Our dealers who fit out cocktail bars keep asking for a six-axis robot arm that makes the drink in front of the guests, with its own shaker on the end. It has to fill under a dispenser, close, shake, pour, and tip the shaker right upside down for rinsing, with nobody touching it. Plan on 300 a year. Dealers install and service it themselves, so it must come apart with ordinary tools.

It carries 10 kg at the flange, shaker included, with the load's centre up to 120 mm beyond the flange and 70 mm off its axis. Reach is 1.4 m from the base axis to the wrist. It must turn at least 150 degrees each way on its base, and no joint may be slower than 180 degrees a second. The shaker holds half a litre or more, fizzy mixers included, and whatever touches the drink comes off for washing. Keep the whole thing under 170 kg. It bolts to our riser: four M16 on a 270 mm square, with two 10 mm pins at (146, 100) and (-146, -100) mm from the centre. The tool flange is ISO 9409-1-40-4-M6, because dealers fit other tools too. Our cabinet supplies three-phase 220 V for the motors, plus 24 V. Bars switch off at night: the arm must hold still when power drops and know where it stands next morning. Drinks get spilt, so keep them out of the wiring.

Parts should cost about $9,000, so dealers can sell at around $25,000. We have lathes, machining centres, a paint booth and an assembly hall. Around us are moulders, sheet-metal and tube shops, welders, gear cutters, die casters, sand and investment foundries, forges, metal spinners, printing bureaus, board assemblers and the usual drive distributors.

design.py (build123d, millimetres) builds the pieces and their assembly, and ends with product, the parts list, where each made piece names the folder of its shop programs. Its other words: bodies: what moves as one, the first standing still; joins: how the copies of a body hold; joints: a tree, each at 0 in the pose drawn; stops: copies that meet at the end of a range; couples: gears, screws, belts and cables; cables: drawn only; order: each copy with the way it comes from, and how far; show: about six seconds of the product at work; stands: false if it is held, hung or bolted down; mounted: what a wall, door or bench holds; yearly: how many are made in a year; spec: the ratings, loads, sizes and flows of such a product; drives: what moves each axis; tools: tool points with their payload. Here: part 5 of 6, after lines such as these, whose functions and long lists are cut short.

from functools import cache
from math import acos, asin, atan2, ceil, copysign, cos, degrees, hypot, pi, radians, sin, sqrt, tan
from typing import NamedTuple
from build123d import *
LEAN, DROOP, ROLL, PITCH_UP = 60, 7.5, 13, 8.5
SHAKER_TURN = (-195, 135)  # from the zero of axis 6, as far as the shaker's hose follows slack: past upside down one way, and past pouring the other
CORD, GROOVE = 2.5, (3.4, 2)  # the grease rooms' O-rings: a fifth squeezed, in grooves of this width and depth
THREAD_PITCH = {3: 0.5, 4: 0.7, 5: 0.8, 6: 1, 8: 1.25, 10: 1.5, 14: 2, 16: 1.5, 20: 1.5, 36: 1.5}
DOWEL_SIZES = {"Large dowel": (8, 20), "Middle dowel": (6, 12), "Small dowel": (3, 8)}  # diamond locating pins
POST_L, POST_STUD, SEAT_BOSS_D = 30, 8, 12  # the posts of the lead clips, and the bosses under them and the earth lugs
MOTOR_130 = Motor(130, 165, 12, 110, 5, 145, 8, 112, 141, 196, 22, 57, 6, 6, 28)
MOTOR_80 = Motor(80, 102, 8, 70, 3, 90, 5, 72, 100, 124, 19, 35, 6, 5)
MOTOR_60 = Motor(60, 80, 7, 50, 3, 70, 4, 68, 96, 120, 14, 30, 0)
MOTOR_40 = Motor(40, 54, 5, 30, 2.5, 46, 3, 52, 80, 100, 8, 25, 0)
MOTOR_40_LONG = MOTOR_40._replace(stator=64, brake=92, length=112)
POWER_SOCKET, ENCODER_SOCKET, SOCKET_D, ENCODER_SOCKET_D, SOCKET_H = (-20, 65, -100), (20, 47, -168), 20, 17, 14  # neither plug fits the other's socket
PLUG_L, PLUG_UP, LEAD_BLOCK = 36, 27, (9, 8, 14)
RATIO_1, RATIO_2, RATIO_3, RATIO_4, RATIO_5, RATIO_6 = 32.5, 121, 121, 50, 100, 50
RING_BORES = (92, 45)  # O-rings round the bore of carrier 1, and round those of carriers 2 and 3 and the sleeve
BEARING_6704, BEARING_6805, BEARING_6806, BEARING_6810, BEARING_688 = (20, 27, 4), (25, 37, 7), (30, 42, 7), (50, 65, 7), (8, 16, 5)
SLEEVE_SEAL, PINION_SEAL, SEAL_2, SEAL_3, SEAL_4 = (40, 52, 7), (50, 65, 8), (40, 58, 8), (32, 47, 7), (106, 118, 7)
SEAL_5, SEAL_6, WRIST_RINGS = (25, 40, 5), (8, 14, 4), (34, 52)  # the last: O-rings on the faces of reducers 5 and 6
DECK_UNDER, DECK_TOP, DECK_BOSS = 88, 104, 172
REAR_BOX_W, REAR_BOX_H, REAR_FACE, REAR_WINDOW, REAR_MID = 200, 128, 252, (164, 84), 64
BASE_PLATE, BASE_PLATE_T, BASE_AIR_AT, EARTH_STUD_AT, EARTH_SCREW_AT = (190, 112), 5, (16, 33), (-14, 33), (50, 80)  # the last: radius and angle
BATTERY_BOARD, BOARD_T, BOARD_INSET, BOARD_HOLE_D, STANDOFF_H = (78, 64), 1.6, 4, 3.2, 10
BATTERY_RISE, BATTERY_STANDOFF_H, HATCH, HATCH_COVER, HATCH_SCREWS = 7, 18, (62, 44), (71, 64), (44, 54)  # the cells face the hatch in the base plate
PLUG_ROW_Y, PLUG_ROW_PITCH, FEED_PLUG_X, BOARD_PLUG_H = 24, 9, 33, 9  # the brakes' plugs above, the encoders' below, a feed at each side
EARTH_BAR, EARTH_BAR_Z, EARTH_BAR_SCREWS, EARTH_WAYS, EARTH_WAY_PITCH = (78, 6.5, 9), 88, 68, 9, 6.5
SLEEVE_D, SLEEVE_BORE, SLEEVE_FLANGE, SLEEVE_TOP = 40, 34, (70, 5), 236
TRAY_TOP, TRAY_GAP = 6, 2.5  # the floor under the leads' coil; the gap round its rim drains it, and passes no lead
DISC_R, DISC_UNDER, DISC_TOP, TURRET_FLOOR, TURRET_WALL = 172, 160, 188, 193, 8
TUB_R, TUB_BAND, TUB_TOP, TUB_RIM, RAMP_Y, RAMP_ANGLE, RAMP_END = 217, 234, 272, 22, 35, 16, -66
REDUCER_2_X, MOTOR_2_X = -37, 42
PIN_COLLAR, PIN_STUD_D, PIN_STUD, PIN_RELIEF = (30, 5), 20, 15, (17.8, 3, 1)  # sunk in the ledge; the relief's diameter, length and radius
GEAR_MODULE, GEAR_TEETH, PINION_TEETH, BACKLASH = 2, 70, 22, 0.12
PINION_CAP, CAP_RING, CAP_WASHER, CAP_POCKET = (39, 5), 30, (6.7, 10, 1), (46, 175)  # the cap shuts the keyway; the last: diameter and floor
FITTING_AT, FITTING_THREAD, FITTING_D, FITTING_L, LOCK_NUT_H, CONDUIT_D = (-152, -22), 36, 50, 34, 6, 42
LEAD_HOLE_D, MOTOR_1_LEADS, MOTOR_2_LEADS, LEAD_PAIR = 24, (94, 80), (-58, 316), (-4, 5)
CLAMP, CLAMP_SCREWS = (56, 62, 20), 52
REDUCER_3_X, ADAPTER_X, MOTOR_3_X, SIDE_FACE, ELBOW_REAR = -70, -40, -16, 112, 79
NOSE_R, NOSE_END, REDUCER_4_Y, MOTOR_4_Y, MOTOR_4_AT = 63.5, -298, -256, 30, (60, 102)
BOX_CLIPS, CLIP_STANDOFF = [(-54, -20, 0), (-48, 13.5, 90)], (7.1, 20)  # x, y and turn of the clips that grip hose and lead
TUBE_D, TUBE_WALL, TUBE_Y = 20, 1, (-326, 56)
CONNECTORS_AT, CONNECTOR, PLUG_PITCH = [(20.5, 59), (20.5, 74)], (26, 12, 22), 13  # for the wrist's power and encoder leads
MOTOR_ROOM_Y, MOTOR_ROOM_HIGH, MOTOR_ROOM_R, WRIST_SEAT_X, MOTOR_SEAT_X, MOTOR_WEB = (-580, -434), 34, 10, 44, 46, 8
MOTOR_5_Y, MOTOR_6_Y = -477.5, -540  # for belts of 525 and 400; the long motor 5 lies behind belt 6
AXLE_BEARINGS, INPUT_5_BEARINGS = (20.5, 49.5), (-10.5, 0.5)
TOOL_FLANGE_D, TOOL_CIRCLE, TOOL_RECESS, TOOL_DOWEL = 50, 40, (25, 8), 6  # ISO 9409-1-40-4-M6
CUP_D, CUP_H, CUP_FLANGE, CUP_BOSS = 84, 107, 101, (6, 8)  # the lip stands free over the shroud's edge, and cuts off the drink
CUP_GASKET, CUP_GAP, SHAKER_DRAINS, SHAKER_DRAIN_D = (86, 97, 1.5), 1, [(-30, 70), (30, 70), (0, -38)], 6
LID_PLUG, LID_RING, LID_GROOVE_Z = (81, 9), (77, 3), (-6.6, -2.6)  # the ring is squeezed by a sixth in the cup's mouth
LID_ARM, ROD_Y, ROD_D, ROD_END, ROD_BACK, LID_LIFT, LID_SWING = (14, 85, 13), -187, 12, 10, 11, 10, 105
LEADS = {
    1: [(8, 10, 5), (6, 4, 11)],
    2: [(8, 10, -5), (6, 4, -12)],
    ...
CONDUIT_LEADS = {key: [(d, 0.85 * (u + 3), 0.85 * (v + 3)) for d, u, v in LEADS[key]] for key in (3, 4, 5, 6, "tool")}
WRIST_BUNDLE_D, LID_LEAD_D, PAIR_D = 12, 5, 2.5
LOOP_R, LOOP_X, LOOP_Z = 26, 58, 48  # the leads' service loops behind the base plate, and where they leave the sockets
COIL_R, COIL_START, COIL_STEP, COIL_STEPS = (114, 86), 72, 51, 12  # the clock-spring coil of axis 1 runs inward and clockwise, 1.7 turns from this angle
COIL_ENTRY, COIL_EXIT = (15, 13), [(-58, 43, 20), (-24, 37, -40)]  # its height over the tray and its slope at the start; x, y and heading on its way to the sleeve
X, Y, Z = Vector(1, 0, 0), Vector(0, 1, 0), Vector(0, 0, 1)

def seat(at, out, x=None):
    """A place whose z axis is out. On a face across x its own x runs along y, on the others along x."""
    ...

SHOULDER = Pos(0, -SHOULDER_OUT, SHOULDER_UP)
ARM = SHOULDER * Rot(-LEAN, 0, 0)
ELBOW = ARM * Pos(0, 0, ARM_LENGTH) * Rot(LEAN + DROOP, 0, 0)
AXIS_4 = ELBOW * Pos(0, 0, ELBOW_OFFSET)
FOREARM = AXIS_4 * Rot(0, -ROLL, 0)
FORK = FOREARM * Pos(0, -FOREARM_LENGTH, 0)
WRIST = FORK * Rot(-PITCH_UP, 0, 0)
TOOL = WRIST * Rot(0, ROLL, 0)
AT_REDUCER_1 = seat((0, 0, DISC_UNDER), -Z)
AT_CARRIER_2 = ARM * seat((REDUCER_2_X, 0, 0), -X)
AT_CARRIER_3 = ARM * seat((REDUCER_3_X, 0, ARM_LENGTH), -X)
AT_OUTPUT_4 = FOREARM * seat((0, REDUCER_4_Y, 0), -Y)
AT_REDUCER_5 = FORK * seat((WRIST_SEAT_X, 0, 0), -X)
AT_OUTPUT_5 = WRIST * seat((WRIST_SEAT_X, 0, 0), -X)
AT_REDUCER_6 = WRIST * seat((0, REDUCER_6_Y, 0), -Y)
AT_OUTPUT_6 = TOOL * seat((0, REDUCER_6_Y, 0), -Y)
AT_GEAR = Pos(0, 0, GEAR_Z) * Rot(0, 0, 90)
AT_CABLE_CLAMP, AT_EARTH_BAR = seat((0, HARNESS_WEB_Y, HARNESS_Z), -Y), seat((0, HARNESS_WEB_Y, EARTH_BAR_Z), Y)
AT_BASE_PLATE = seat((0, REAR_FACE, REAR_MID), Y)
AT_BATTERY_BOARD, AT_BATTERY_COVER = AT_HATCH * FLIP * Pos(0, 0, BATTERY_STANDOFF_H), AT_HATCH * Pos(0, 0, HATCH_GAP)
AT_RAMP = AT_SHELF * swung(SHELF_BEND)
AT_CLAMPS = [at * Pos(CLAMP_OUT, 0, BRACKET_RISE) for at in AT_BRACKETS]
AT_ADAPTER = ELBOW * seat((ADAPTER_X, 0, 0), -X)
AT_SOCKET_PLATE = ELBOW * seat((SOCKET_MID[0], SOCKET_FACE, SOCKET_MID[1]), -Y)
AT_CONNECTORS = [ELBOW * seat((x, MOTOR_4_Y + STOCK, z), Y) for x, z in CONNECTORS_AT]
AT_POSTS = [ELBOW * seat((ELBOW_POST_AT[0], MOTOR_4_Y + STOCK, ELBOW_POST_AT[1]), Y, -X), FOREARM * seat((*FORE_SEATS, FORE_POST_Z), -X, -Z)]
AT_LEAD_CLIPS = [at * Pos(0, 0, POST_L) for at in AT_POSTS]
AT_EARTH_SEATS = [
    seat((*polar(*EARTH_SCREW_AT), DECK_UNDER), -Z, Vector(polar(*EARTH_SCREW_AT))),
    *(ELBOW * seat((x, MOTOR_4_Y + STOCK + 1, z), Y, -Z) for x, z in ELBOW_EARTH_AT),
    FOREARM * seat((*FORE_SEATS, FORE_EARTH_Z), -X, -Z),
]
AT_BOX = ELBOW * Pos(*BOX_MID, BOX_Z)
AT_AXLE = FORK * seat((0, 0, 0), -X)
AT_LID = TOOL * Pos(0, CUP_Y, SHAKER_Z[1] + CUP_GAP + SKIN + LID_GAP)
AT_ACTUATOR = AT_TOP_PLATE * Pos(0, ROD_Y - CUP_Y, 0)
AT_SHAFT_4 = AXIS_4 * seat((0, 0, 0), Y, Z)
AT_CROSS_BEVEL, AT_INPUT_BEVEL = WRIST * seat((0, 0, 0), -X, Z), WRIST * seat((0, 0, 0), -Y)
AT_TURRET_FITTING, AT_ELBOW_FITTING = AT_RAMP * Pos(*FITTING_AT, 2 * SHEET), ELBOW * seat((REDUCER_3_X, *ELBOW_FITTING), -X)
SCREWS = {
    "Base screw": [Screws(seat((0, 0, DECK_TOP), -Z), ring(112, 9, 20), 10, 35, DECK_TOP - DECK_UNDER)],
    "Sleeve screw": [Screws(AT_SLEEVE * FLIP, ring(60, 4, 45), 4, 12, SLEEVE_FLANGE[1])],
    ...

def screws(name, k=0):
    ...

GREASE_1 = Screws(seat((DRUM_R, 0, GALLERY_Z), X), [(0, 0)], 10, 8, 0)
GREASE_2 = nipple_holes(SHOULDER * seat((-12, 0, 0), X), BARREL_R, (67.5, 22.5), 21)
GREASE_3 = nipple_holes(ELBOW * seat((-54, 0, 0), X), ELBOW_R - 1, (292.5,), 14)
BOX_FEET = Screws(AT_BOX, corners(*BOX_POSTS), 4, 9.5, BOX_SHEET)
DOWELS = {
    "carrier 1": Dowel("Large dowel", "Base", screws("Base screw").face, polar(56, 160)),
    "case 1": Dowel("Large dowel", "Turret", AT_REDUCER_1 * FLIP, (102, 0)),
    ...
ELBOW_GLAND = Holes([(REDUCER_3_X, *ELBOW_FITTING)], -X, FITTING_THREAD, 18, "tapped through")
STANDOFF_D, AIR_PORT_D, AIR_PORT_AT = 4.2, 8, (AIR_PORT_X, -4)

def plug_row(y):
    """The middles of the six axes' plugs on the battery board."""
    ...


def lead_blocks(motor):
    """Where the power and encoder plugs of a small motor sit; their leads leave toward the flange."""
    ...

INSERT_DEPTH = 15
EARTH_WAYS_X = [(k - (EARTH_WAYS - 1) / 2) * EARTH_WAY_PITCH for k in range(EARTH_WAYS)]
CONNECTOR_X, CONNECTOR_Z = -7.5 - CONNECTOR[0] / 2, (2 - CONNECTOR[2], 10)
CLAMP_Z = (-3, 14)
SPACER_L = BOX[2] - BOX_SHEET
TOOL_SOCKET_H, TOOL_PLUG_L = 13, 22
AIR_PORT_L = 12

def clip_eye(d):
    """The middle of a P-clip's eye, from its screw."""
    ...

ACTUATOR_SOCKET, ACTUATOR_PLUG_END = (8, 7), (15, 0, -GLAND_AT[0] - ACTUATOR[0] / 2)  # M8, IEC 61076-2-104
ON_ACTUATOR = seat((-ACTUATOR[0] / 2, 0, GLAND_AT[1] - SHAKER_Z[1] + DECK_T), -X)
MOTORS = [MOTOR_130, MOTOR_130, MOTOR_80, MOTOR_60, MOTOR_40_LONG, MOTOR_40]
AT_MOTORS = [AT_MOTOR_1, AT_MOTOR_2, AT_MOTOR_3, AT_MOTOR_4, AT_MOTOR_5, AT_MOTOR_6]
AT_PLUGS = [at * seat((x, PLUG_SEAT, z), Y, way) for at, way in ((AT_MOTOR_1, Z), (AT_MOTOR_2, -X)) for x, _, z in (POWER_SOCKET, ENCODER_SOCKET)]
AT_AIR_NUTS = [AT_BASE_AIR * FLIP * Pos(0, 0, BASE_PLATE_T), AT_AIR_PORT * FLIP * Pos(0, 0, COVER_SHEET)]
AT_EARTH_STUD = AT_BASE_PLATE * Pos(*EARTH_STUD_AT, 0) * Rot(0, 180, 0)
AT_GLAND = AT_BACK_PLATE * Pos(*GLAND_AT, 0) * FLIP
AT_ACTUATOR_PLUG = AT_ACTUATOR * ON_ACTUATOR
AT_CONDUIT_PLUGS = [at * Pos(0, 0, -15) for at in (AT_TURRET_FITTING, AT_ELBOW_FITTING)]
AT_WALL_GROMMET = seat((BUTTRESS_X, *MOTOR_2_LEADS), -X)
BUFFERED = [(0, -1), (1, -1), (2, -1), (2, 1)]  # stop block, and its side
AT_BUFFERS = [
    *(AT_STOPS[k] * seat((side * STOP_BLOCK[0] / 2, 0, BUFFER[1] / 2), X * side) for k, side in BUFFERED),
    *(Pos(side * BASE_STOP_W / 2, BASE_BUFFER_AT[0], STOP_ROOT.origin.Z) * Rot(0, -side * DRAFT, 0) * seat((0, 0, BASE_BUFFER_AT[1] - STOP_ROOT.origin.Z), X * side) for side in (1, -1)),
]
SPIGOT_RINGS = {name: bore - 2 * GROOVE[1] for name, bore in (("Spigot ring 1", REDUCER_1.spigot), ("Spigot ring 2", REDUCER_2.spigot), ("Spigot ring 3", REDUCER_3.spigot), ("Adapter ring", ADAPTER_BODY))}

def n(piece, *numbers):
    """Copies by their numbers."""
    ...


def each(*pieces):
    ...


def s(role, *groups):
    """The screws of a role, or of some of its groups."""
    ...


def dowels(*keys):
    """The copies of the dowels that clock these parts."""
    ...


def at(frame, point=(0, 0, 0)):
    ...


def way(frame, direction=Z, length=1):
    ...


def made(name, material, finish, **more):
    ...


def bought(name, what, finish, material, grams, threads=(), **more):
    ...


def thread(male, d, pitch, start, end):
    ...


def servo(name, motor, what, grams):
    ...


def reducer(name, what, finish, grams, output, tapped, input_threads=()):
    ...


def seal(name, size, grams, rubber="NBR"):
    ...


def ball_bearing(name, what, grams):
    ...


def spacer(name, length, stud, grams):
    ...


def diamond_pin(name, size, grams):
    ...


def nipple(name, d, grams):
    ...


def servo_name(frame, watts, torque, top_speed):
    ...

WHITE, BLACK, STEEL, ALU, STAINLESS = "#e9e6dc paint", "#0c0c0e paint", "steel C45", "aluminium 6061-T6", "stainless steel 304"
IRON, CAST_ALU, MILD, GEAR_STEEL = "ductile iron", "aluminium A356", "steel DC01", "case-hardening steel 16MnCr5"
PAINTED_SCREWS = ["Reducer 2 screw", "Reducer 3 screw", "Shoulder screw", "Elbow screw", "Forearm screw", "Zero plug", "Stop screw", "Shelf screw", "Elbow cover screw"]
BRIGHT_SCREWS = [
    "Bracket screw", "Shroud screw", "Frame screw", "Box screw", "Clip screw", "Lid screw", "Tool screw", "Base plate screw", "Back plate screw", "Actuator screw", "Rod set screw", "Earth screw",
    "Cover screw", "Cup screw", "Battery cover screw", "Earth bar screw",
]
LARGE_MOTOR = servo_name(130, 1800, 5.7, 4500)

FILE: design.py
LID_ACTUATOR = f"electric swing-clamp actuator 24 V 12 W 150 N 20 mm/s IP67, {LID_LIFT} straight lift, then {LID_SWING} degrees of flat swing, self-locking, with end switches"
UNIT_5 = "flat strain wave reducer size 17 100:1 27 Nm with cross-roller bearing and an input shaft in two ball bearings, sealed and greased"
ACTUATOR_THREAD = thread(True, ACTUATOR_SOCKET[0], 1, at(ON_ACTUATOR, (0, 0, ACTUATOR_SOCKET[1])), at(ON_ACTUATOR))

PIECES = {
    **made("Base", IRON, WHITE),
    **made("Turret", IRON, WHITE),
    **made("Lower arm", CAST_ALU, WHITE),
    **made("Elbow housing", CAST_ALU, WHITE, threads=ELBOW_GLAND.threads()),
    **made("Forearm", CAST_ALU, WHITE),
    **made("Belt cover", CAST_ALU, WHITE),
    **made("Wrist body", CAST_ALU, WHITE),
    **made("Cable sleeve", STEEL, "blackened steel"),
    **made("Centre gear", GEAR_STEEL, "steel"),
    **made("Pinion", GEAR_STEEL, "steel"),
    **made("Stop pin", "alloy steel 42CrMo4", WHITE, threads=[thread(True, PIN_STUD_D, THREAD_PITCH[PIN_STUD_D], (0, 0, -PIN_RELIEF[1]), (0, 0, -PIN_STUD))]),
    **made("Motor adapter", ALU, "aluminium"),
    **made("Drive shaft", STEEL, "blackened steel"),
    **made("Cable tube", STAINLESS, "stainless steel"),
    **made("Shaft pulley", ALU, "aluminium"),
    **made("Motor pulley", ALU, "aluminium"),
    **made("Wrist pulley", ALU, "aluminium"),
    **made("Stub axle", STEEL, "blackened steel"),
    **made("Cross shaft", STEEL, "blackened steel"),
    **made("Motor 4 plate", ALU, "aluminium"),
    **made("Wrist motor plate", ALU, "aluminium"),
    **made("Tool flange", STEEL, "blackened steel"),
    **made("Tool adapter", ALU, "black anodised aluminium"),
    **made("Back plate", ALU, "aluminium"),
    **made("Top plate", ALU, "aluminium"),
    **made("Bottom plate", ALU, "aluminium"),
    **made("Lid arm", ALU, "aluminium"),
    **made("Lid", STAINLESS, "stainless steel"),
    **made("Cup", STAINLESS, "stainless steel"),
    **made("Shroud", STAINLESS, "polished stainless steel"),
    **made("Shelf cover", MILD, WHITE),
    **made("Base plate", "mild steel S235", WHITE),
    **made("Conduit bracket", MILD, WHITE),
    **made("Side cover", "aluminium 5052-H32", WHITE),
    **made("Rear cover", "aluminium 5052-H32", WHITE),
    **made("Socket plate", MILD, WHITE),
    **made("Junction box", MILD, "#d2cfc6 paint"),
    **made("Box lid", MILD, "#d2cfc6 paint"),
    **made("Battery board", "FR4", "green"),
    **made("Lid board", "FR4", "green"),
    **made("Stop block", "mild steel S235", WHITE),
    **made("Stop buffer", "rubber NBR", "#e9e6dc rubber"),
    **made("Shoulder washer", STEEL, WHITE),
    **made("Elbow washer", STEEL, WHITE),
    **made("Harness bracket", MILD, WHITE),
    **made("Fitting plate", MILD, WHITE),
    **made("Shaft guard", ALU, "aluminium"),
    **made("Gear spacer", STEEL, "blackened steel"),
    **made("Pinion cap", STEEL, "blackened steel"),
    **made("Battery cover", MILD, WHITE),
    **made("Battery gasket", "rubber EPDM", "black rubber"),
    **made("Coil tray", MILD, WHITE),
    **servo("Large motor", MOTOR_130, LARGE_MOTOR, (5200, 1700, 550, 1900)),
    **bought("Large motor tie rod", LARGE_MOTOR, "steel", "steel", 37),
    **servo("Motor 3", MOTOR_80, servo_name(80, 750, 2.4, 5000), (1550, 700, 200, 650)),
    **servo("Motor 4", MOTOR_60, servo_name(60, 400, 1.27, 6000), (850, 400, 120, 330)),
    **servo("Motor 5", MOTOR_40_LONG, servo_name(40, 150, 0.48, 6000), (400, 190, 60, 120)),
    **servo("Wrist motor", MOTOR_40, servo_name(40, 100, 0.32, 6000), (320, 190, 60, 100)),
    **reducer("Reducer 1", "hollow cycloidal reducer size 50C 32.5:1 490 Nm", "steel", (5300, 7600, 900, 230), "carrier", screws("Base screw").tapped(AT_REDUCER_1), screws("Gear screw").tapped(AT_REDUCER_1, 7).threads()),
    **reducer("Reducer 2", "cycloidal reducer size 40E 121:1 412 Nm", WHITE, (3600, 4850, 450, 200), "carrier", screws("Shoulder screw").tapped(AT_CARRIER_2)),
    **reducer("Reducer 3", "cycloidal reducer size 20E 121:1 167 Nm", WHITE, (1780, 2400, 200, 160), "carrier", screws("Elbow screw").tapped(AT_CARRIER_3)),
    **reducer("Reducer 4", "hollow strain wave reducer size 25 50:1 51 Nm with cross-roller bearing, sealed and greased", "steel", (950, 720, 400), "output", screws("Forearm screw").tapped(AT_OUTPUT_4)),
    **reducer("Reducer 5", UNIT_5, "steel", (180, 200, 55), "output", screws("Wrist screw").tapped(AT_OUTPUT_5)),
    **ball_bearing("Reducer 5", UNIT_5, (1.5, 2.5)),
    **reducer("Reducer 6", "strain wave reducer size 14 50:1 7 Nm with cross-roller bearing, sealed and greased", "steel", (270, 140, 55), "output", screws("Flange screw").tapped(AT_OUTPUT_6)),
    **bought("Mitre gear", "hardened mitre gear module 1, 20 teeth", "steel", "steel", 16, screws("Bevel set screw").tapped(AT_CROSS_BEVEL, 5).threads()),
    **ball_bearing("Gear", "ball bearing 6810 50 x 65 x 7", (20, 32)),
    **ball_bearing("Shaft", "sealed ball bearing 6806-2RS 30 x 42 x 7", (10, 16)),
    **ball_bearing("Tube", "sealed ball bearing 6704-2RS 20 x 27 x 4", (2, 4)),
    **ball_bearing("Small", "sealed ball bearing 688-2RS 8 x 16 x 5", (1.5, 2.5)),
    **{f"Thin bearing {part}": {"bought": "BEARING 6805"} for part in ("inner", "outer")},
    **seal("Sleeve seal", SLEEVE_SEAL, 9),
    **seal("Pinion seal", PINION_SEAL, 17, "FKM"),
    **seal("Seal 2", SEAL_2, 15, "FKM"),
    **seal("Seal 3", SEAL_3, 10, "FKM"),
    **seal("Seal 4", SEAL_4, 25),
    **seal("Seal 5", SEAL_5, 6),
    **seal("Seal 6", SEAL_6, 1, "FKM"),
    **bought("Belt 4", "toothed belt HTD 270-5M-12", "black rubber", "rubber CR", 12),
    **bought("Belt 5", "toothed belt HTD 525-5M-9", "black rubber", "rubber CR", 17),
    **bought("Belt 6", "toothed belt HTD 400-5M-9", "black rubber", "rubber CR", 13),
    **bought("Power socket", "heavy-duty panel connector size 10B, keyed, 9 x 40 A, 12 x 10 A and earth, 250 V", "grey paint", "aluminium", 190),
    **bought("Signal socket", "heavy-duty panel connector size 10B, keyed, 42 x 10 A and earth, 250 V", "grey paint", "aluminium", 160),
    **bought("Wrist connector", "twin receptacle with two keyed, latched motor plugs, each 5 x 5 A and earth, 250 V, with fixing ear", "black plastic", "PA6", 10),
    **bought("Encoder connector", "twin receptacle with two keyed, latched, screened encoder plugs, each 8 x 1 A, 30 V, with fixing ear", "grey plastic", "PA6", 10),
    **bought("Actuator plug", "keyed right-angle plug M8 x 1, 5 x 3 A, IP67", "black plastic", "PA6", 4, [thread(False, ACTUATOR_SOCKET[0], 1, (0, 0, 1), (0, 0, ACTUATOR_SOCKET[1]))]),
    **bought("Earth lug", "crimp ring terminal M5 for 2.5 mm2", "tin", "copper", 1.5),
    **bought("Earth bar", f"earth bar, {EARTH_WAYS} screw terminals for 0.5 to 6 mm2, 63 A", "brass", "brass", 34),
    **bought("Cap washer", "bonded sealing washer {} x {} x {}, steel with an FKM lip".format(*CAP_WASHER), "zinc steel", "steel", 0.3),
    **bought("Motor plug", "keyed right-angle motor plug M20 x 1, 25 A", BLACK, "aluminium", 45, [thread(False, SOCKET_D, 1, (0, 0, -9), (0, 0, 0))]),
    **bought("Encoder plug", "keyed, screened right-angle encoder plug M17 x 1, 9 x 1 A, 30 V", BLACK, "aluminium", 30, [thread(False, ENCODER_SOCKET_D, 1, (0, 0, -9), (0, 0, 0))]),
    **bought("Tool socket", "keyed circular flange socket M20 x 1, 5 A", "chrome", "brass", 30, [thread(True, SOCKET_D, 1, (0, 0, TOOL_SOCKET_H), (0, 0, 4))]),
    **bought("Tool plug", "keyed circular cable plug M20 x 1, 5 A", "chrome", "brass", 35, [thread(False, SOCKET_D, 1, (0, 0, -7), (0, 0, 0))]),
    **bought("Air port", "push-in bulkhead air fitting M8 x 1 for tube of 4", "brass", "brass", 12, [thread(True, AIR_PORT_D, 1, (0, 0, 0), (0, 0, 2 - AIR_PORT_L))]),
    **bought("Conduit fitting", "conduit fitting M36 x 1.5 for 42 corrugated conduit", "black plastic", "PA6", 32, [thread(True, FITTING_THREAD, 1.5, (0, 0, 0), (0, 0, -15))]),
    **bought("Lock nut", "lock nut M36 x 1.5", "white plastic", "PA6", 7, [thread(False, FITTING_THREAD, 1.5, (0, 0, 0), (0, 0, LOCK_NUT_H))]),
    **bought("Clamp half", "half of a sliding block clamp for conduit of 42", "black plastic", "PA6", 20),
    **nipple("Grease nipple", 6, 3),
    **nipple("Base nipple", GREASE_1.d, 9),
    **bought("Lead grommet", "split strain-relief grommet for two leads, for a hole of 24", "black rubber", "rubber EPDM", 3),
    **bought("Wall grommet", "split strain-relief grommet for two leads, for a hole of 24 in a wall of 8", "black rubber", "rubber EPDM", 5),
    **bought("Box grommet", "grommet for a hole of 10", "black rubber", "rubber EPDM", 1),
    **bought("Hose grommet", "grommet for a hole of 19", "white rubber", "rubber EPDM", 1),
    **bought("Cable clamp", "split strain-relief plug for 14 leads, for a hole of 34", "black rubber", "rubber EPDM", 11),
    **bought("Conduit plug", "split strain-relief plug for 10 leads, for a hole of 30", "black rubber", "rubber EPDM", 11),
    **bought("Sleeve bush", "barbed edge-protecting bush for a bore of 34", "black rubber", "rubber EPDM", 1.5),
    **bought("Tube bush", "split, barbed edge-protecting bush for a bore of 18", "black rubber", "rubber EPDM", 0.8),
    **spacer("Spacer", SPACER_L, BOX_FEET.length, 19),
    **spacer("Clip post", POST_L, POST_STUD, 11),
    **bought("Hose clip", "P-clip for 16", "white plastic", "PA6", 2),
    **bought("Hose anchor", "P-clip for 16, with a rib that catches in the hose's corrugation", "black plastic", "PA6", 2),
    **bought("Lead clip", f"P-clip for {WRIST_BUNDLE_D}", "black plastic", "PA6", 1),
    **bought("Lid lead clip", f"P-clip for {LID_LEAD_D}", "black plastic", "PA6", 0.6),
    **bought("Cup boss", "tapped weld stud ISO 13918 IT M4 x 8", "stainless steel", "stainless steel 304", 1.2, [thread(False, 4, 0.7, (0, 0, 0), (0, 0, 1 - CUP_BOSS[1]))]),
    **bought("Cup gasket", "flat ring {} x {} x {}, closed-cell food-grade silicone foam".format(*CUP_GASKET), "grey rubber", "silicone foam", 1),
    **bought("Lid vent", "relief valve M5, opens at 0.1 bar", "stainless steel", "stainless steel", 1.7, [thread(True, 5, 0.8, (0, 0, 0), (0, 0, -5))]),
    **bought("Hose gland", "hose gland M20 x 1.5 for 16", "black plastic", "PA6", 10, [thread(True, 20, 1.5, (0, 0, 0), (0, 0, -9))]),
    **bought("Lid actuator", LID_ACTUATOR, "aluminium", "aluminium", 260, [*screws("Actuator screw").tapped(AT_ACTUATOR).threads(), ACTUATOR_THREAD]),
    **bought("Lid actuator carriage", LID_ACTUATOR, "aluminium", "aluminium", 15),
    **bought("Lid actuator rod", LID_ACTUATOR, "stainless steel", "stainless steel", 60),
    **bought("Lid ring", "hollow O-ring {} x {}, food-grade silicone".format(*LID_RING), "white rubber", "silicone", 2),
    **{name: {"bought": f"ORING {bore}x{CORD}"} for name, bore in {"Deck ring": RING_BORES[0], "Small ring": RING_BORES[1], "Face ring 5": WRIST_RINGS[0], "Face ring 6": WRIST_RINGS[1], "Cap ring": CAP_RING, **SPIGOT_RINGS}.items()},
    "Earth stud": {"bought": "STUD M5x12"},
    "Earth nut": {"bought": "ISO7040 M5"},
    "Clamp nut": {"bought": "ISO10511 M4"},
    "Air port nut": {"bought": f"ISO4035 M{AIR_PORT_D}x1"},
    "Standoff": {"bought": f"STANDOFF M3x{STANDOFF_H}"},
    "Battery standoff": {"bought": f"STANDOFF M3x{BATTERY_STANDOFF_H}"},
    "Clip standoff": {"bought": f"STANDOFF M4x{CLIP_STANDOFF[1]}"},
    **diamond_pin("Dowel", (TOOL_DOWEL, 12), 2),
    **diamond_pin("Large dowel", DOWEL_SIZES["Large dowel"], 6),
    **diamond_pin("Middle dowel", DOWEL_SIZES["Middle dowel"], 2),
    **diamond_pin("Small dowel", DOWEL_SIZES["Small dowel"], 0.4),
    # The screws of reducers and stops are of class 12.9, the bright ones A2-70, the rest 8.8.
    # Threadlocker holds all but the earth screws, those with lock nuts, those of the battery cover, and the two that let cup and lid come off for washing.
    **{
        role: {"bought": f"{g.norm} M{g.d}x{g.length}", "finish": WHITE if role in PAINTED_SCREWS else "stainless steel" if role in BRIGHT_SCREWS else "blackened steel"}
        for role, (g, *_) in SCREWS.items()
    },
}
MOTOR_NAMES = [("Large motor", 1), ("Large motor", 2), ("Motor 3", 1), ("Motor 4", 1), ("Motor 5", 1), ("Wrist motor", 1)]


def stator(axis):
    """What stands still of an axis's motor."""
    name, k = MOTOR_NAMES[axis - 1]
    rods = n("Large motor tie rod", *range(4 * k - 3, 4 * k + 1)) if axis < 3 else []
    return [f"{name} {part}-{k}" for part in ("stator", "brake", "encoder")] + rods


def rotor(axis):
    return ["{} rotor-{}".format(*MOTOR_NAMES[axis - 1])]


def case(axis):
    return n(f"Reducer {axis} case") + (n(f"Reducer {axis} bearing", 1, 2) if axis < 4 else [])


def output(axis):
    return n(f"Reducer {axis} {'carrier' if axis < 4 else 'output'}")


def gear_input(axis):
    return n(f"Reducer {axis} input")


def washers(joint):
    return [copy.replace("screw", "washer") for copy in s(f"{joint} screw")]


BODIES = {
    "base": each("Base"),
    "turret": [
        *each("Turret", "Gear bearing outer", "Sleeve seal", "Pinion seal", "Stop pin", "Shelf cover", "Lead grommet", "Wall grommet", "Conduit fitting", "Lock nut", "Seal 2", "Spigot ring 1", "Spigot ring 2"),
        *case(1), *case(2), *stator(1), *stator(2), *n("Motor plug", 1, 2), *n("Encoder plug", 1, 2), *n("Grease nipple", 1, 2), *each("Fitting plate", "Conduit plug"), *dowels("case 1", "case 2"),
        *s("Reducer 1 screw"), *s("Large motor screw"), *s("Shelf screw"), *s("Reducer 2 screw"), *s("Grease plug", 2),
    ],
    "lower arm": [
        *each("Lower arm"), *output(2), *output(3), *n("Stop block", 1, 2, 3), *n("Stop buffer", 1, 2, 3, 4), *n("Small ring", 2, 3), *dowels("carrier 2", "carrier 3"),
        *n("Conduit bracket", 1, 2), *n("Clamp half", 1, 2, 3, 4), *n("Clamp nut", 1, 2, 3, 4), *washers("Shoulder"), *washers("Elbow"),
        *s("Shoulder screw"), *s("Elbow screw"), *s("Stop screw"), *s("Bracket screw"), *s("Clamp screw"), *s("Grease plug", 3, 4),
    ],
    "elbow": [
        *each("Elbow housing", "Motor adapter", "Seal 3", "Seal 4", "Shaft bearing outer", "Shaft guard", "Belt 4", "Motor 4 plate", "Side cover", "Rear cover", "Socket plate"),
        *each("Tool socket", "Tool plug", "Junction box", "Box lid", "Lid board", "Box grommet", "Hose grommet"), "Conduit fitting-2", "Air port-2",
        *each("Spigot ring 3", "Adapter ring", "Wrist connector", "Encoder connector", "Clip post", "Lead clip", "Hose anchor", "Lid lead clip"), "Air port nut-2", "Conduit plug-2",
        *n("Clip standoff", 1, 2), *n("Earth lug", 3, 4), *dowels("case 3"), *s("Connector screw"), *s("Earth screw", 1, 2), *s("Lead clip screw", 0, 2, 3),
        *case(3), *case(4), *stator(3), *stator(4), *n("Spacer", 1, 2, 3, 4), *n("Standoff", 1, 2, 3, 4), "Grease nipple-3",
        *s("Adapter screw"), *s("Reducer 3 screw"), *s("Motor 3 screw"), *s("Reducer 4 screw"), *s("Motor 4 screw"), *s("Motor plate screw", 0),
        *s("Access plug"), *s("Elbow cover screw"), *s("Tool socket screw"), *s("Box screw"), *s("Board screw", 1),
    ],
    "forearm": [
        *each("Forearm", "Cable tube", "Tube bush", "Tube bearing inner", "Zero plug", "Hose clip", "Belt 5", "Belt 6", "Stub axle", "Seal 6", "Thin bearing inner", "Reducer 5 bearing outer"), *output(4), *case(5), *stator(5), *stator(6),
        *n("Belt cover", 1, 2), *n("Wrist motor plate", 1, 2), *n("Small bearing outer", 1, 2), "Clip post-2", "Lead clip-2", "Earth lug-5", *dowels("output 4"),
        *s("Forearm screw"), *s("Wrist motor screw"), *s("Motor plate screw", 1, 2), *s("Cheek screw"), *s("Cover screw"), *s("Clip screw"), *s("Lead clip screw", 1), *s("Earth screw", 3),
    ],
    "wrist": [
        *each("Wrist body", "Thin bearing outer", "Seal 5", "Face ring 5", "Face ring 6"), "Reducer 5 bearing outer-2", *output(5), *case(6), *dowels("output 5"),
        *s("Wrist screw"), *s("Grease plug", 0, 1), *s("Reducer 6 screw"),
    ],
    "shaker": [
        *each("Tool flange", "Dowel", "Tool adapter", "Back plate", "Hose gland", "Top plate", "Bottom plate", "Shroud", "Cup", "Cup boss", "Cup gasket", "Cup screw", "Lid actuator", "Actuator plug"),
        *output(6), *dowels("output 6", "back plate"),
        *s("Flange screw"), *s("Tool screw"), *s("Back plate screw"), *s("Frame screw"), *s("Shroud screw"), *s("Actuator screw"),
    ],
    "lid carriage": each("Lid actuator carriage"),
    "lid": each("Lid actuator rod", "Lid arm", "Lid", "Lid ring", "Lid vent", "Lid screw", "Rod set screw"),
    "centre gear": [*each("Centre gear", "Gear bearing inner"), *gear_input(1), *s("Gear screw")],
    "rotor 1": [*rotor(1), *each("Pinion", "Pinion cap", "Cap ring", "Cap washer", "Pinion screw")],
    "rotor 2": [*rotor(2), *gear_input(2), *s("Input 2 screw")],
    "rotor 3": [*rotor(3), *gear_input(3), *s("Input 3 screw")],
    "drive shaft": [*each("Drive shaft", "Shaft set screw", "Shaft bearing inner", "Shaft pulley", "Tube bearing outer"), *gear_input(4), *s("Pulley set screw", 0)],
    "rotor 4": [*rotor(4), "Motor pulley-1", *s("Pulley set screw", 1)],
    "rotor 5": [*rotor(5), "Wrist pulley-1", *s("Wrist set screw", 0)],
    "input 5": [*gear_input(5), *n("Reducer 5 bearing inner", 1, 2), "Wrist pulley-2", *s("Wrist set screw", 1)],
    "rotor 6": [*rotor(6), "Wrist pulley-3", *s("Wrist set screw", 2)],
    "cross shaft": [*each("Cross shaft", "Mitre gear"), "Wrist pulley-4", *n("Small bearing inner", 1, 2), *s("Wrist set screw", 3), *s("Bevel set screw", 0)],

    "input 6": [*gear_input(6), "Gear spacer-1", "Mitre gear-2", *s("Bevel set screw", 1)],
}


def hinge(name, on, moves, frame, axis=Z, limits=None):
    return {"name": name, "type": "hinge", "on": on, "moves": moves, "at": at(frame), "axis": way(frame, axis), **({"range": limits} if limits else {})}


# The ranges are the controller's, from the pose as drawn. Axis 1 meets its buffers 1.5 degrees further, axis 2 after 5 backward and 10 forward, axis 3 after 2.
# The shaker's hose, 820 long from the box to the gland, sets that of axis 6; only the bare flange turns 360 degrees either way. The multi-turn encoder keeps the count of turns with the power off.
# Where the wrist's axes move together, the controller keeps them closer to their zero: axis 4 within 90, or 45 while axis 6 is past 120, and axis 5 raised or up to 30 down,
# or 75 down while axis 6 keeps within 60. With the lid open, axis 5 rises by 118 at most.
JOINTS = [
    hinge("axis 1", "base", "turret", Pos(0, 0, DISC_UNDER), Z, [-170, 170]),
    hinge("axis 2", "turret", "lower arm", SHOULDER * Pos(REDUCER_2_X, 0, 0), X, [LEAN - 90, LEAN + 155]),
    hinge("axis 3", "lower arm", "elbow", ELBOW * Pos(REDUCER_3_X, 0, 0), X, [-218, 2]),
    hinge("axis 4", "elbow", "forearm", AXIS_4 * Pos(0, REDUCER_4_Y, 0), Y, [ROLL - 180, ROLL + 180]),
    hinge("axis 5", "forearm", "wrist", FORK, X, [PITCH_UP - 135, PITCH_UP + 135]),
    hinge("axis 6", "wrist", "shaker", AT_REDUCER_6, Z, [ROLL + end for end in SHAKER_TURN]),
    {**hinge("lid lift", "shaker", "lid carriage", AT_ACTUATOR, Z, [0, LID_LIFT]), "type": "slide", "holds_by": each("Lid actuator", "Lid actuator carriage")},
    {**hinge("lid swing", "lid carriage", "lid", AT_ACTUATOR, Z, [0, LID_SWING]), "after": {"lid lift": LID_LIFT}},
    hinge("centre gear", "turret", "centre gear", AT_GEAR),
    hinge("drive shaft", "elbow", "drive shaft", AT_SHAFT_4),
    hinge("input 5", "forearm", "input 5", AT_REDUCER_5, -Z),
    hinge("cross shaft", "wrist", "cross shaft", AT_AXLE * Pos(0, 0, AXLE_BEARINGS[0] + BEARING_688[2])),  # its bearings sit in the forearm's stub axle, so that axis 5 also turns axis 6
    hinge("input 6", "wrist", "input 6", AT_REDUCER_6),
    *(hinge(f"rotor {k + 1}", on, f"rotor {k + 1}", frame) for k, (on, frame) in enumerate(zip(("turret", "turret", "elbow", "elbow", "forearm", "forearm"), AT_MOTORS))),
]


def geared(follows, axis, ratio):
    return {"follows": follows, "drive": f"axis {axis}", "ratio": ratio, "between": gear_input(axis) + output(axis), "unit": True}


COUPLES = [
    geared("centre gear", 1, -RATIO_1),
    {"follows": "rotor 1", "drive": "centre gear", "ratio": GEAR_TEETH / PINION_TEETH, "between": each("Pinion", "Centre gear")},
    geared("rotor 2", 2, -RATIO_2),
    geared("rotor 3", 3, RATIO_3),
    geared("drive shaft", 4, -RATIO_4),
    {"follows": "rotor 4", "drive": "drive shaft", "between": each("Motor pulley", "Shaft pulley"), "belt": "Belt 4-1"},
    geared("input 5", 5, -RATIO_5),
    {"follows": "rotor 5", "drive": "input 5", "between": n("Wrist pulley", 1, 2), "belt": "Belt 5-1"},
    geared("input 6", 6, -RATIO_6),
    {"follows": "cross shaft", "drive": "input 6", "ratio": -1, "between": n("Mitre gear", 1, 2)},
    {"follows": "rotor 6", "drive": "cross shaft", "between": n("Wrist pulley", 3, 4), "belt": "Belt 6-1"},
]
# N m rated and peak, and degrees a second at most; above 3000 rpm a motor's torque falls with its speed.
# The payload's centre may lie 120 beyond the flange and 70 off its axis. 10 kg there ask 21 N m of axis 5, whose motor gives 33 through belt and reducer; the reducer sets its ratings.
RATINGS = [(470, 1225, 220), (412, 1029, 200), (167, 412, 220), (44, 127, 410), (27, 37, 360), (7, 23, 610)]
DRIVES = [
    *({"joint": f"axis {k}", "by": stator(k)[:1] + rotor(k), "rated": rated, "peak": peak, "speed": speed, "brake": True, **({"with": "axis 5"} if k == 6 else {})} for k, (rated, peak, speed) in enumerate(RATINGS, 1)),
    # One motor works both. Its nut lifts the carriage to the stop, then runs on along a helical cam that turns the rod
    {"joint": "lid lift", "by": each("Lid actuator", "Lid actuator carriage"), "rated": 150, "peak": 200, "speed": 20, "brake": False},
    {"joint": "lid swing", "by": each("Lid actuator carriage", "Lid actuator rod"), "rated": 0.5, "peak": 0.7, "speed": 210, "brake": False},
]
# The shaft seals have their nominal sizes, without the oversize by which they grip
JOINS = [
    *([f"{piece}-{k}", mate, "press"] for k in range(1, 5) for piece, mate in (("Battery standoff", "Base plate-1"), ("Standoff", "Junction box-1"))),
    *([*each(*pair), "press"] for pair in (
        ("Sleeve seal", "Turret"), ("Pinion seal", "Turret"), ("Seal 2", "Turret"), ("Seal 3", "Motor adapter"), ("Seal 4", "Elbow housing"),
        ("Gear bearing inner", "Reducer 1 input"), ("Cable tube", "Forearm"),
        ("Dowel", "Tool adapter"), ("Cable clamp", "Harness bracket"), ("Tube bush", "Cable tube"), ("Earth stud", "Base plate"),
        ("Thin bearing outer", "Wrist body"), ("Seal 5", "Wrist body"), ("Seal 6", "Stub axle"), ("Small bearing inner", "Cross shaft"),
        ("Lead grommet", "Shelf cover"), ("Wall grommet", "Turret"),
    )),
    ["Small bearing outer-2", "Stub axle-1", "press"],
    ["Small bearing inner-2", "Cross shaft-1", "glue"],
    *([f"{piece}-{k}", mate, "press"] for k in (1, 2) for piece, mate in (("Sleeve bush", "Cable sleeve-1"), ("Conduit plug", f"Conduit fitting-{k}"), ("Clip standoff", "Junction box-1"))),
    *([*dowels(key), *each(dowel.holder), "press"] for key, dowel in DOWELS.items()),
    *([f"Stop buffer-{k}", mate, "glue"] for k, mate in enumerate([*(f"Stop block-{block + 1}" for block, _ in BUFFERED), "Base-1", "Base-1"], 1)),
    *([*each(ring_name, "Drive shaft"), "glue"] for ring_name in ("Shaft bearing inner", "Tube bearing outer")),
    [*each("Gear bearing outer", "Turret"), "glue"],  # anaerobic retaining compound of medium strength, cured before the grease goes in
    [*each("Shaft guard", "Elbow housing"), "glue"],
    [*each("Cup boss", "Cup"), "weld"],
]


# ---------------------------------------------------------------- order of assembly
def put(copies, frame=None, direction=Z, travel=0):
    copies = [copies] if isinstance(copies, str) else copies
    return {"put": copies, **({"from": way(frame, direction), "travel": travel} if frame is not None else {})}


def drive_in(role, *groups):
    """A step for each group of screws."""
    return [put(s(role, k), screws(role, k).face, Z, screws(role, k).length - min(screws(role, k).grip, 0) + 2) for k in groups or range(len(SCREWS[role]))]


def group(name, steps, *coming):
    return [{"group": name, "steps": steps}, put("@" + name, *coming)]


def nipples(first, ports):
    return [put(f"Grease nipple-{first + k}", port.face, Z, 7) for k, port in enumerate(ports)]


def press_in(*keys):
    return [put(dowels(key), DOWELS[key].face, -Z, DOWEL_SIZES[DOWELS[key].name][1] / 2 + 2) for key in keys]


def buffers(*numbers):
    return [put(f"Stop buffer-{k}", AT_BUFFERS[k - 1], Z, 5) for k in numbers]


def earth(k):
    return [put(f"Earth lug-{k + 2}", AT_EARTH_SEATS[k], Z, 10), *drive_in("Earth screw", k)]


def lead_clip(k):
    return [put(f"Clip post-{k + 1}", AT_POSTS[k], Z, POST_STUD + 2), put(f"Lead clip-{k + 1}", AT_POSTS[k], Z, 10), *drive_in("Lead clip screw", k)]


def bearing(size, k=1):
    return [f"{size} bearing {part}-{k}" for part in ("inner", "outer")]


def unit(axis):
    return case(axis) + output(axis) + gear_input(axis) + (bearing("Reducer 5", 1) + bearing("Reducer 5", 2) if axis == 5 else [])


def belt_drive(axis, plate, holder, pulley, set_screw_steps):
    """A motor on its plate, with its pulley and belt. The plate is drawn back to the belt's tension, and then screwed tight."""
    frame = AT_MOTORS[axis - 1]
    steps = [put(stator(axis) + rotor(axis)), put(plate, frame, Z, 32), *holder, put(pulley, frame, Z, 26), *set_screw_steps]
    return [*group(f"drive {axis}", steps, frame, Z, 175), belt(axis), *drive_in("Motor plate screw", axis - 4)]


def belt(axis):
    return {"put": [f"Belt {axis}-1"], "in_place": "wound"}  # an endless belt, slipped on over the pulley that has no outer flange


def stretched(ring_name):
    """An O-ring is stretched over its spigot into the groove."""
    return {"put": each(ring_name), "in_place": "opened"}


WORLD = Location()
# The gear bearing is pressed on by its inner ring, while the reducer's input stands on a tubular anvil in the carrier's bore.
REDUCER_1_STEPS = [put(unit(1)), stretched("Spigot ring 1"), put("Centre gear-1", WORLD, Z, 35), *drive_in("Gear screw"), put(bearing("Gear"), WORLD, Z, 10)]
TURRET_STEPS = [
    put("Turret-1"),
    put("Sleeve seal-1", WORLD, -Z, 75),
    put("Pinion seal-1", WORLD, Z, 20),
    put("Wall grommet-1", WORLD, X, 14),
    *nipples(1, GREASE_2),
    *drive_in("Grease plug", 2),
    *press_in("case 1", "case 2"),
    *group("reducer 1", REDUCER_1_STEPS, WORLD, -Z, 65),
    *drive_in("Reducer 1 screw"),
    put("Stop pin-1", WORLD, -Z, 24),
]
PLATE_STEPS = [
    put("Base plate-1"),
    put(n("Battery standoff", 1, 2, 3, 4), AT_BASE_PLATE, Z, 20),
    put("Earth stud-1", AT_BASE_PLATE, Z, 14),
    put("Earth lug-1", AT_EARTH_STUD, Z, 10),
    put("Earth nut-1", AT_EARTH_STUD, Z, 10),
    put(each("Power socket", "Signal socket"), AT_BASE_PLATE, Z, 17),
    *drive_in("Socket screw"),
    put("Air port-1", AT_BASE_PLATE, Z, 13),
    put("Air port nut-1", AT_AIR_NUTS[0], Z, 10),
    put("Battery board-1", AT_BATTERY_BOARD, Z, 10),
    *drive_in("Board screw", 0),
]
MOTOR_1_STEPS = [
    put(stator(1) + rotor(1)),
    put("Pinion-1", WORLD, -Z, 55),
    *group("pinion cap", [put("Pinion cap-1"), put("Cap ring-1", WORLD, Z, 5)], WORLD, -Z, 10),
    put("Cap washer-1", WORLD, -Z, 5),
    *drive_in("Pinion screw"),
]
ARM_STEPS = [
    put("Lower arm-1"),
    *press_in("carrier 2", "carrier 3"),
    put(n("Small ring", 2, 3), ARM, X, 10),
    *drive_in("Grease plug", 3, 4),
    put(n("Stop block", 1, 2, 3), ARM, X, 12),
    *drive_in("Stop screw"),
    *buffers(1, 2, 3, 4),
]
SHELF_STEPS = [
    put("Shelf cover-1"),
    put("Lead grommet-1", WORLD, Z, 8),
    put("Fitting plate-1", AT_RAMP, Z, 5),
    put("Conduit fitting-1", AT_RAMP, Z, 17),
    put("Lock nut-1", AT_RAMP, -Z, 15),
    put("Conduit plug-1", AT_RAMP, -Z, 16),
]
SOCKET_STEPS = [put("Socket plate-1"), put("Tool socket-1", AT_SOCKET_PLATE, Z, 12), *drive_in("Tool socket screw"), put("Air port-2", AT_SOCKET_PLATE, Z, 13), put("Air port nut-2", AT_AIR_NUTS[1], Z, 10)]
BOX_STEPS = [
    put("Junction box-1"),
    put(n("Standoff", 1, 2, 3, 4) + n("Clip standoff", 1, 2), AT_BOX, -Z, 22),
    put("Box grommet-1", AT_BOX, -Z, 8),
    put("Hose grommet-1", AT_BOX, -Y, 8),
    put(each("Lid board", "Hose anchor", "Lid lead clip"), AT_BOX, Z, 50),
    *drive_in("Board screw", 1),
    *drive_in("Lead clip screw", 2, 3),
]
ELBOW_STEPS = [
    put("Elbow housing-1"),
    *nipples(3, GREASE_3),
    *press_in("case 3"),
    put("Conduit fitting-2", ELBOW, -X, 17),
    put("Conduit plug-2", ELBOW, X, 16),
    put("Shaft guard-1", ELBOW, Y, 175),
    *group("adapter", [put("Motor adapter-1"), stretched("Adapter ring"), put("Seal 3-1", AT_ADAPTER, -Z, 14)], ELBOW, -X, 85),
    *drive_in("Adapter screw"),
    *group("reducer 3", [put(unit(3)), stretched("Spigot ring 3")], ELBOW, -X, 80),
    *drive_in("Reducer 3 screw"),
    put(stator(3) + rotor(3), ELBOW, X, 170),
    *drive_in("Motor 3 screw"),
    *drive_in("Input 3 screw"),
    *group("reducer 4", [put(unit(4)), put("Drive shaft-1", ELBOW, Y, 22), *drive_in("Shaft set screw")], ELBOW, -Y, 355),
    *drive_in("Reducer 4 screw"),
    put("Seal 4-1", ELBOW, -Y, 14),
    put(bearing("Shaft"), ELBOW, Y, 56),
    put("Shaft pulley-1", ELBOW, Y, 50),
    put(s("Pulley set screw", 0), ELBOW, Z, 55),
    *drive_in("Access plug"),
    *belt_drive(4, "Motor 4 plate-1", drive_in("Motor 4 screw"), "Motor pulley-1", drive_in("Pulley set screw", 1)),
    put(each("Wrist connector", "Encoder connector"), ELBOW, Y, 75),
    *drive_in("Connector screw"),
    *earth(1),
    *group("socket plate", SOCKET_STEPS, ELBOW, -Y, 12),
    put("Side cover-1", ELBOW, X, 10),
    *drive_in("Elbow cover screw", 0, 2),
]
WRIST_STEPS = [
    put("Wrist body-1"),
    *press_in("output 5"),
    put("Face ring 5-1", WRIST, X, 16),
    put("Face ring 6-1", WRIST, -Y, 5),
    *drive_in("Grease plug", 0, 1),
]
# Each bearing has one tight ring, and is pressed by that ring alone.
AXLE_STEPS = [
    put("Stub axle-1"),
    put("Seal 6-1", AT_AXLE, -Z, 12),
    put(bearing("Small", 2), AT_AXLE, Z, 7),
    *group("cross shaft", [put("Cross shaft-1"), put(bearing("Small", 1), AT_AXLE, Z, 52)], AT_AXLE, -Z, 52),
    put("Mitre gear-1", AT_AXLE, -Z, 13),
    *drive_in("Bevel set screw", 0),
]
FOREARM_STEPS = [
    put("Forearm-1"),
    put("Cable tube-1", FOREARM, Y, 30),
    put("Tube bush-1", FOREARM, Y, 10),
    *press_in("output 4"),
    *drive_in("Zero plug"),
    *earth(3),
    *lead_clip(1),
    *group("wrist body", WRIST_STEPS, FOREARM, -Y, 85),
    put(unit(5), FOREARM, X, 32),
    *drive_in("Cheek screw", 0),
    *drive_in("Wrist screw"),  # through the open cheek; bearing and seal follow them the same way, with a shim behind the wrist body
    put(bearing("Thin"), WRIST, -X, 34),
    put("Seal 5-1", WRIST, -X, 26),
    *group("reducer 6", [put(unit(6)), put("Gear spacer-1", WRIST, Y, 24), put("Mitre gear-2", WRIST, Y, 13), *drive_in("Bevel set screw", 1)], WRIST, -Y, 44),
    *drive_in("Reducer 6 screw"),
    *group("axle", AXLE_STEPS, FOREARM, -X, 50),
    *drive_in("Cheek screw", 1),
    put("Wrist pulley-2", FOREARM, X, 20),
    put("Wrist pulley-4", FOREARM, -X, 20),
    *drive_in("Wrist set screw", 1, 3),
    *belt_drive(5, "Wrist motor plate-1", drive_in("Wrist motor screw", 0), "Wrist pulley-1", drive_in("Wrist set screw", 0)),
    *belt_drive(6, "Wrist motor plate-2", drive_in("Wrist motor screw", 1), "Wrist pulley-3", drive_in("Wrist set screw", 2)),
    *group("tool flange", [put("Tool flange-1"), *press_in("output 6")], TOOL, -Y, 6),
    *drive_in("Flange screw"),
]
LID_STEPS = [put("Lid-1"), stretched("Lid ring"), put("Lid vent-1", AT_LID, Z, 14), put("Lid arm-1", AT_LID, Z, 10), *drive_in("Lid screw")]
SHAKER_STEPS = [
    *group("tool adapter", [put("Tool adapter-1"), put("Dowel-1", TOOL, Y, 9), *press_in("back plate")], TOOL, -Y, 8),
    *drive_in("Tool screw"),
    put("Back plate-1", TOOL, -Y, 5),
    *drive_in("Back plate screw"),
    put("Hose gland-1", AT_GLAND, Z, 11),
    *group("top plate", [put("Top plate-1"), put(each("Lid actuator", "Lid actuator carriage", "Lid actuator rod"), TOOL, -Z, 48), *drive_in("Actuator screw")], TOOL, -Y, 20),
    put("Bottom plate-1", TOOL, -Y, 20),
    *drive_in("Frame screw"),
    put("Actuator plug-1", AT_ACTUATOR_PLUG, Z, 8),
    put("Shroud-1", TOOL, -Y, 150),
    *drive_in("Shroud screw"),
    put("Cup gasket-1", TOOL, Z, 5),
    *group("cup", [put("Cup-1"), put("Cup boss-1", TOOL, -Z, 5)], TOOL, Z, 118),
    *drive_in("Cup screw"),
    *group("lid", LID_STEPS, TOOL, Z, 15),
    *drive_in("Rod set screw"),
]
# The base stands on a trestle, which leaves its underside free. The leads come finished and tested, and are pulled in from the motors' end before the covers go on;
# their crimped contacts snap into the base's sockets last, their pairs plug into the battery board, and the split plugs and grommets close round them.
ORDER = [
    put("Base-1"),
    put("Base nipple-1", WORLD, X, 11),
    *buffers(5, 6),
    *press_in("carrier 1"),
    put("Deck ring-1", WORLD, Z, 60),
    *group("turret", TURRET_STEPS, WORLD, Z, 60),
    *drive_in("Base screw"),
    *earth(0),
    put("Small ring-1", WORLD, -Z, 10),
    *group("sleeve", [put("Cable sleeve-1"), put("Sleeve bush-1", WORLD, Z, 10), put("Sleeve bush-2", WORLD, -Z, 10)], WORLD, -Z, 152),
    *drive_in("Sleeve screw"),
    *group("harness bracket", [put("Harness bracket-1"), put("Cable clamp-1", WORLD, Y, 16), put("Earth bar-1", WORLD, Y, 10), *drive_in("Earth bar screw")], WORLD, -Z, 125),
    *drive_in("Harness screw"),
    put("Coil tray-1", WORLD, -Z, 10),
    *drive_in("Tray screw, thread lock"),
    *group("base plate", PLATE_STEPS, WORLD, Y, 35),
    *drive_in("Base plate screw"),
    put("Battery gasket-1", WORLD, Y, 10),
    put("Battery cover-1", WORLD, Y, 10),
    *drive_in("Battery cover screw"),
    *group("shelf cover", SHELF_STEPS, WORLD, Z, 40),
    *drive_in("Shelf screw"),
    *group("motor 1", MOTOR_1_STEPS, WORLD, Z, 100),
    put("Seal 2-1", WORLD, X, 18),
    *group("reducer 2", [put(unit(2)), stretched("Spigot ring 2")], WORLD, -X, 85),
    *drive_in("Reducer 2 screw"),
    put(stator(2) + rotor(2), WORLD, X, 90),
    *drive_in("Large motor screw"),
    *drive_in("Input 2 screw"),
    *(put(f"{kind} plug-{k // 2 + 1}", frame, Z, 11) for k, (kind, frame) in enumerate(zip(("Motor", "Encoder") * 2, AT_PLUGS))),
    *group("lower arm", ARM_STEPS, WORLD, -X, 30),
    put(washers("Shoulder"), ARM, -X, 40),
    *drive_in("Shoulder screw"),
    *group("elbow", ELBOW_STEPS, WORLD, X, 30),
    put(washers("Elbow"), ARM, -X, 40),
    *drive_in("Elbow screw"),
    *group("forearm", FOREARM_STEPS, ELBOW, -Y, 360),
    *({"put": [copy], "path": [way(FOREARM, -Y, 22), way(AT_OUTPUT_4, point, 50)]} for copy, point in zip(s("Forearm screw"), screws("Forearm screw").points)),
    put(bearing("Tube"), ELBOW, Y, 32),  # over the tube's end, once the tube has passed freely through the shaft
    *earth(2),
    *lead_clip(0),
    put("Rear cover-1", ELBOW, Y, 10),
    *drive_in("Elbow cover screw", 1),
    put("Belt cover-1", FOREARM, X, 20),
    put("Belt cover-2", FOREARM, -X, 20),
    *drive_in("Cover screw"),
    put(n("Conduit bracket", 1, 2), ARM, -X, 10),
    *drive_in("Bracket screw"),
    put(n("Clamp half", 1, 3), ARM, -X, 10),
    put(n("Clamp half", 2, 4), ARM, -X, 10),
    *drive_in("Clamp screw"),
    *({"put": n("Clamp nut", 2 * k + 1, 2 * k + 2), "path": [way(frame, -Z, 6), way(frame, X, 30)]} for k, frame in enumerate(AT_CLAMPS)),
    *group("junction box", BOX_STEPS, ELBOW, Z, 10),
    put(n("Spacer", 1, 2, 3, 4), ELBOW, Z, 55),
    put("Box lid-1", ELBOW, Z, 16),
    *drive_in("Box screw"),
    put("Tool plug-1", ELBOW, -Y, 9),
    put("Hose clip-1", FOREARM, Z, 10),
    *drive_in("Clip screw"),
    *SHAKER_STEPS,
]


# ---------------------------------------------------------------- cables
def via(body, frame, point, direction, aside=(0, 0, 0)):
    return [body, at(frame, Vector(point) + Vector(aside)), way(frame, direction)]


def cable(d, finish, *through):
    return {"d": d, "finish": finish, "through": list(through)}


INSERT_Y = REAR_FACE + BASE_PLATE_T - INSERT_DEPTH


def arched(*ways):
    """The same way with the middle of each bend put in, so that the bends are round."""
    through = [ways[0]]
    for (body, start, out), end in zip(ways, ways[1:]):
        chord, turn = Vector(end[1]) - Vector(start), Vector(out) - Vector(end[2])
        bulge = turn * chord.length / (4 + 2 * (Vector(out) + Vector(end[2])).length)
        through += [via(body, WORLD, Vector(start) + chord / 2 + bulge, chord * 3 - (Vector(out) + Vector(end[2])) * chord.length / 2), end]
    return through


def into_clamp(key, k):
    _, u, v = LEADS[key][k]
    return via("base", AT_CABLE_CLAMP, (u, v, CLAMP_Z[0]), Z)


def service_loop(key, k):
    """From a harness socket (0: power, 1: signals) in an arch to the clamp. It lets the base plate come out by a hand's width."""
    (_, u, v), side = LEADS[key][k], 1 - 2 * k
    start = Vector(side * LOOP_X + 0.7 * u, INSERT_Y, LOOP_Z + 0.8 * v)
    rise, fall = start + (Z - Y) * LOOP_R, Vector(into_clamp(key, k)[1]) + (Z + Y) * LOOP_R
    crown = (rise + fall) / 2 + Z * (fall - rise).length / 2
    return [*(via("base", WORLD, *row) for row in ((start, -Y), (rise, Z), (crown, fall - rise), (fall, -Z))), into_clamp(key, k)]


def coil(key, k):
    """A lead's way round the coil. The leads are laced into two ribbons of seven, which stand on edge side by side and slide on each other."""
    (d, u, v), (outer, inner), (lift, slope) = LEADS[key][k], COIL_R, COIL_ENTRY
    under = sum(size for both in LEADS.values() for size, a, b in both if a * u > 0 and b < v)
    first, *turns = (Rot(0, 0, COIL_START - step * COIL_STEP) * seat((outer + (inner - outer) * step / COIL_STEPS, 0, TRAY_TOP), Z, -Y) for step in range(COIL_STEPS + 1))
    places = [first * Pos(0, 0, lift) * Rot(0, slope, 0), *turns, *(Pos(x, y, TRAY_TOP) * Rot(0, 0, heading) for x, y, heading in COIL_EXIT)]
    return [via("base", place, (0, copysign(d / 2, u), under + d / 2), X) for place in places]


def from_base(key, k, start=None):
    """Through the clamp, round the loose coil under the deck, and up the sleeve."""
    _, u, v = LEADS[key][k]
    return [
        *arched(*(start or service_loop(key, k))),
        via("base", AT_CABLE_CLAMP, (u, v, CLAMP_Z[1]), Z),
        *coil(key, k),
        via("base", WORLD, (u, v, DECK_UNDER - SLEEVE_FLANGE[1]), Z),
        via("base", WORLD, (u, v, DECK_UNDER + 12), Z),
        via("turret", WORLD, (u, v, SLEEVE_TOP), Z),
    ]


def conduit(u=0, v=0):
    """From the turret's fitting through both clamps to the elbow's."""
    lower, upper = (frame * Pos(0, 0, CLAMP[0] / 2) for frame in AT_CLAMPS)
    return [
        via("turret", AT_TURRET_FITTING, (u, v, 12), Z),
        via("turret", WORLD, (-175, -88, 389), (-0.22, -0.42, 1), (u, v, 0)),
        via("lower arm", WORLD, (-194, -93, 476), (-0.25, 0.55, 1), (u, 0.85 * v, -0.5 * v)),
        via("lower arm", lower, (0, 0, 0), -X, (0, -v, -u)),
        via("lower arm", upper, (0, 0, 0), X, (0, v, -u)),
        via("lower arm", WORLD, (-232, 478, 768), (0.15, 0.3, 1), (u, v, -0.3 * v)),
        via("elbow", WORLD, (-195, 414, 840), (0.4, -1, 0.25), (u, 0.4 * u, v)),
        via("elbow", AT_ELBOW_FITTING, (u, v, 12), -Z),
    ]


def to_elbow(key, k, start=None):
    """Up the sleeve, over the gear housing into the trough, and through the conduit."""
    _, a, b = CONDUIT_LEADS[key][k]
    return [
        *from_base(key, k, start),
        via("turret", WORLD, (-34, -14, 278), (-1, -0.2, 0), (0, b, a)),
        via("turret", WORLD, (-80, -18, 234), (-1, 0, -0.6), (0, b, 0.6 * a)),
        via("turret", WORLD, (-126, -16, 216), -X, (0, b, 0.6 * a)),
        via("turret", AT_CONDUIT_PLUGS[0], (a, b, CLAMP_Z[0]), Z),
        *conduit(a, b),
        via("elbow", AT_CONDUIT_PLUGS[1], (a, b, CLAMP_Z[0]), -Z),
    ]


def into_plug(k):
    return via("turret", AT_PLUGS[k], (PLUG_L, 0, PLUG_UP - 17), -X)


def into_motor(axis, body, k):
    return via(body, AT_MOTORS[axis - 1], lead_blocks(MOTORS[axis - 1])[k], -Z)


def motor_1_lead(k):
    side = LEAD_PAIR[k]
    ways = [via("turret", WORLD, (30, -22 - side, 274), X), via("turret", WORLD, (76, 2 - side, 236), (1, 0.9, -0.5)), via("turret", WORLD, (96, 46, 228 + side), (0.1, 1, 0.2))]
    return cable(LEADS[1][k][0], "black rubber", *from_base(1, k), *ways, via("turret", WORLD, (*MOTOR_1_LEADS, TUB_TOP), Z, (0, side, 0)), into_plug(k))


def motor_2_lead(k):
    side = -LEAD_PAIR[k]
    ways = [via("turret", WORLD, (22, -40, 300 + side), (0.6, -0.6, 0.6)), *(via("turret", AT_WALL_GROMMET, (0, -side, z), -Z) for z in (TURRET_WALL + 2, -2))]
    sag = [via("turret", WORLD, (196, -56, 320), X)] if k else [via("turret", WORLD, (128, -56, 332), (1, 0, 0.9))]
    return cable(LEADS[2][k][0], "black rubber", *from_base(2, k), *ways, *sag, into_plug(2 + k))


def motor_3_lead(k):
    ways = [via("elbow", ELBOW, (-30, -46 + 7 * k, 88), (0.3, -0.4, -1)), via("elbow", ELBOW, (20, -58, 14 - 10 * k), (1, 0.1, -0.4))]
    return cable(LEADS[3][k][0], "black rubber", *to_elbow(3, k), *ways, into_motor(3, "elbow", k))


def motor_4_lead(k):
    ways = [via("elbow", ELBOW, (-28, -14 - 6 * k, 92), (0.3, 0.1, -1)), via("elbow", ELBOW, (22, -12 - 6 * k, 56), X)]
    return cable(LEADS[4][k][0], "black rubber", *to_elbow(4, k), *ways, into_motor(4, "elbow", k))

def wrist_leads(axis, k):
    """To a connector in the bulkhead, and from it by a clip, the tube of axis 4 and a second clip to the motor. Unplugged, they come off with the forearm."""
    a, b = 5 * k - 2.5, 5 * (axis - 5) - 2.5
    x, d, eye = CONNECTOR_X + PLUG_PITCH * (axis - 5.5), LEADS[axis][k][0], clip_eye(WRIST_BUNDLE_D)
    into, out_of = (via("elbow", AT_CONNECTORS[k], (x, 0, z), Z) for z in CONNECTOR_Z)
    ways = [
        out_of,
        *(via("elbow", AT_LEAD_CLIPS[0], eye, Y, (-b, end, -a)) for end in (-4, 4)),
        *(via("forearm", AXIS_4, (b, y, -a), -Y) for y in TUBE_Y[::-1]),
        via("forearm", FOREARM, (b, MOTOR_ROOM_Y[1] + 14, 15 - a), (0, -1, 0.5)),
        *(via("forearm", AT_LEAD_CLIPS[1], eye, Y, (a, end, -b)) for end in (-4, 4)),
        *([via("forearm", FOREARM, (b, MOTOR_5_Y - 30, 26 - a), -Y)] if axis == 6 else []),
    ]
    down = via("elbow", ELBOW, (-26, -18, 94), (0.4, 0, -1), (a + 2 * b, b, 0))
    return [cable(d, "black rubber", *to_elbow(axis, k), down, into), cable(d, "black rubber", *ways, into_motor(axis, "forearm", k))]


def on_board(x, y, direction=Z):
    """The mouth of a plug on the battery board."""
    return via("base", AT_BATTERY_BOARD, (x, y, BOARD_T + BOARD_PLUG_H), direction)


def on_bar(k, side):
    """A wire leaves a way of the earth bar, upward (1) or downward (-1)."""
    return via("base", AT_EARTH_BAR, (EARTH_WAYS_X[k], -side * EARTH_BAR[1] / 2, EARTH_BAR[2] / 2), -Y * side)


def pair(axis, k):
    """A power lead's brake pair (0) or an encoder lead's back-up pair (1), from its plug on the battery board into the lead's sheath."""
    side, (_, *sheath) = 1 - 2 * k, service_loop(axis, k)
    x, y = plug_row(side * PLUG_ROW_Y)[axis - 1 if side > 0 else -axis]
    low = via("base", WORLD, sheath[0][1], X * side, (-side * 12, -4, -20))
    down = [via("base", AT_BATTERY_BOARD, (x, y - 14, BOARD_T + BOARD_PLUG_H + 12), -Y)] if side > 0 else []
    return cable(PAIR_D, "red plastic", *arched(on_board(x, y), *down, low, *sheath))


def earth_core(axis):
    """A power lead's earth, from its own way of the bar into the lead's sheath."""
    crown = via("base", AT_EARTH_BAR, (0.8 * EARTH_WAYS_X[7 - axis], -16, 17), Z)
    return cable(PAIR_D, "green rubber", *arched(on_bar(7 - axis, 1), crown, *service_loop(axis, 0)[-2:]))
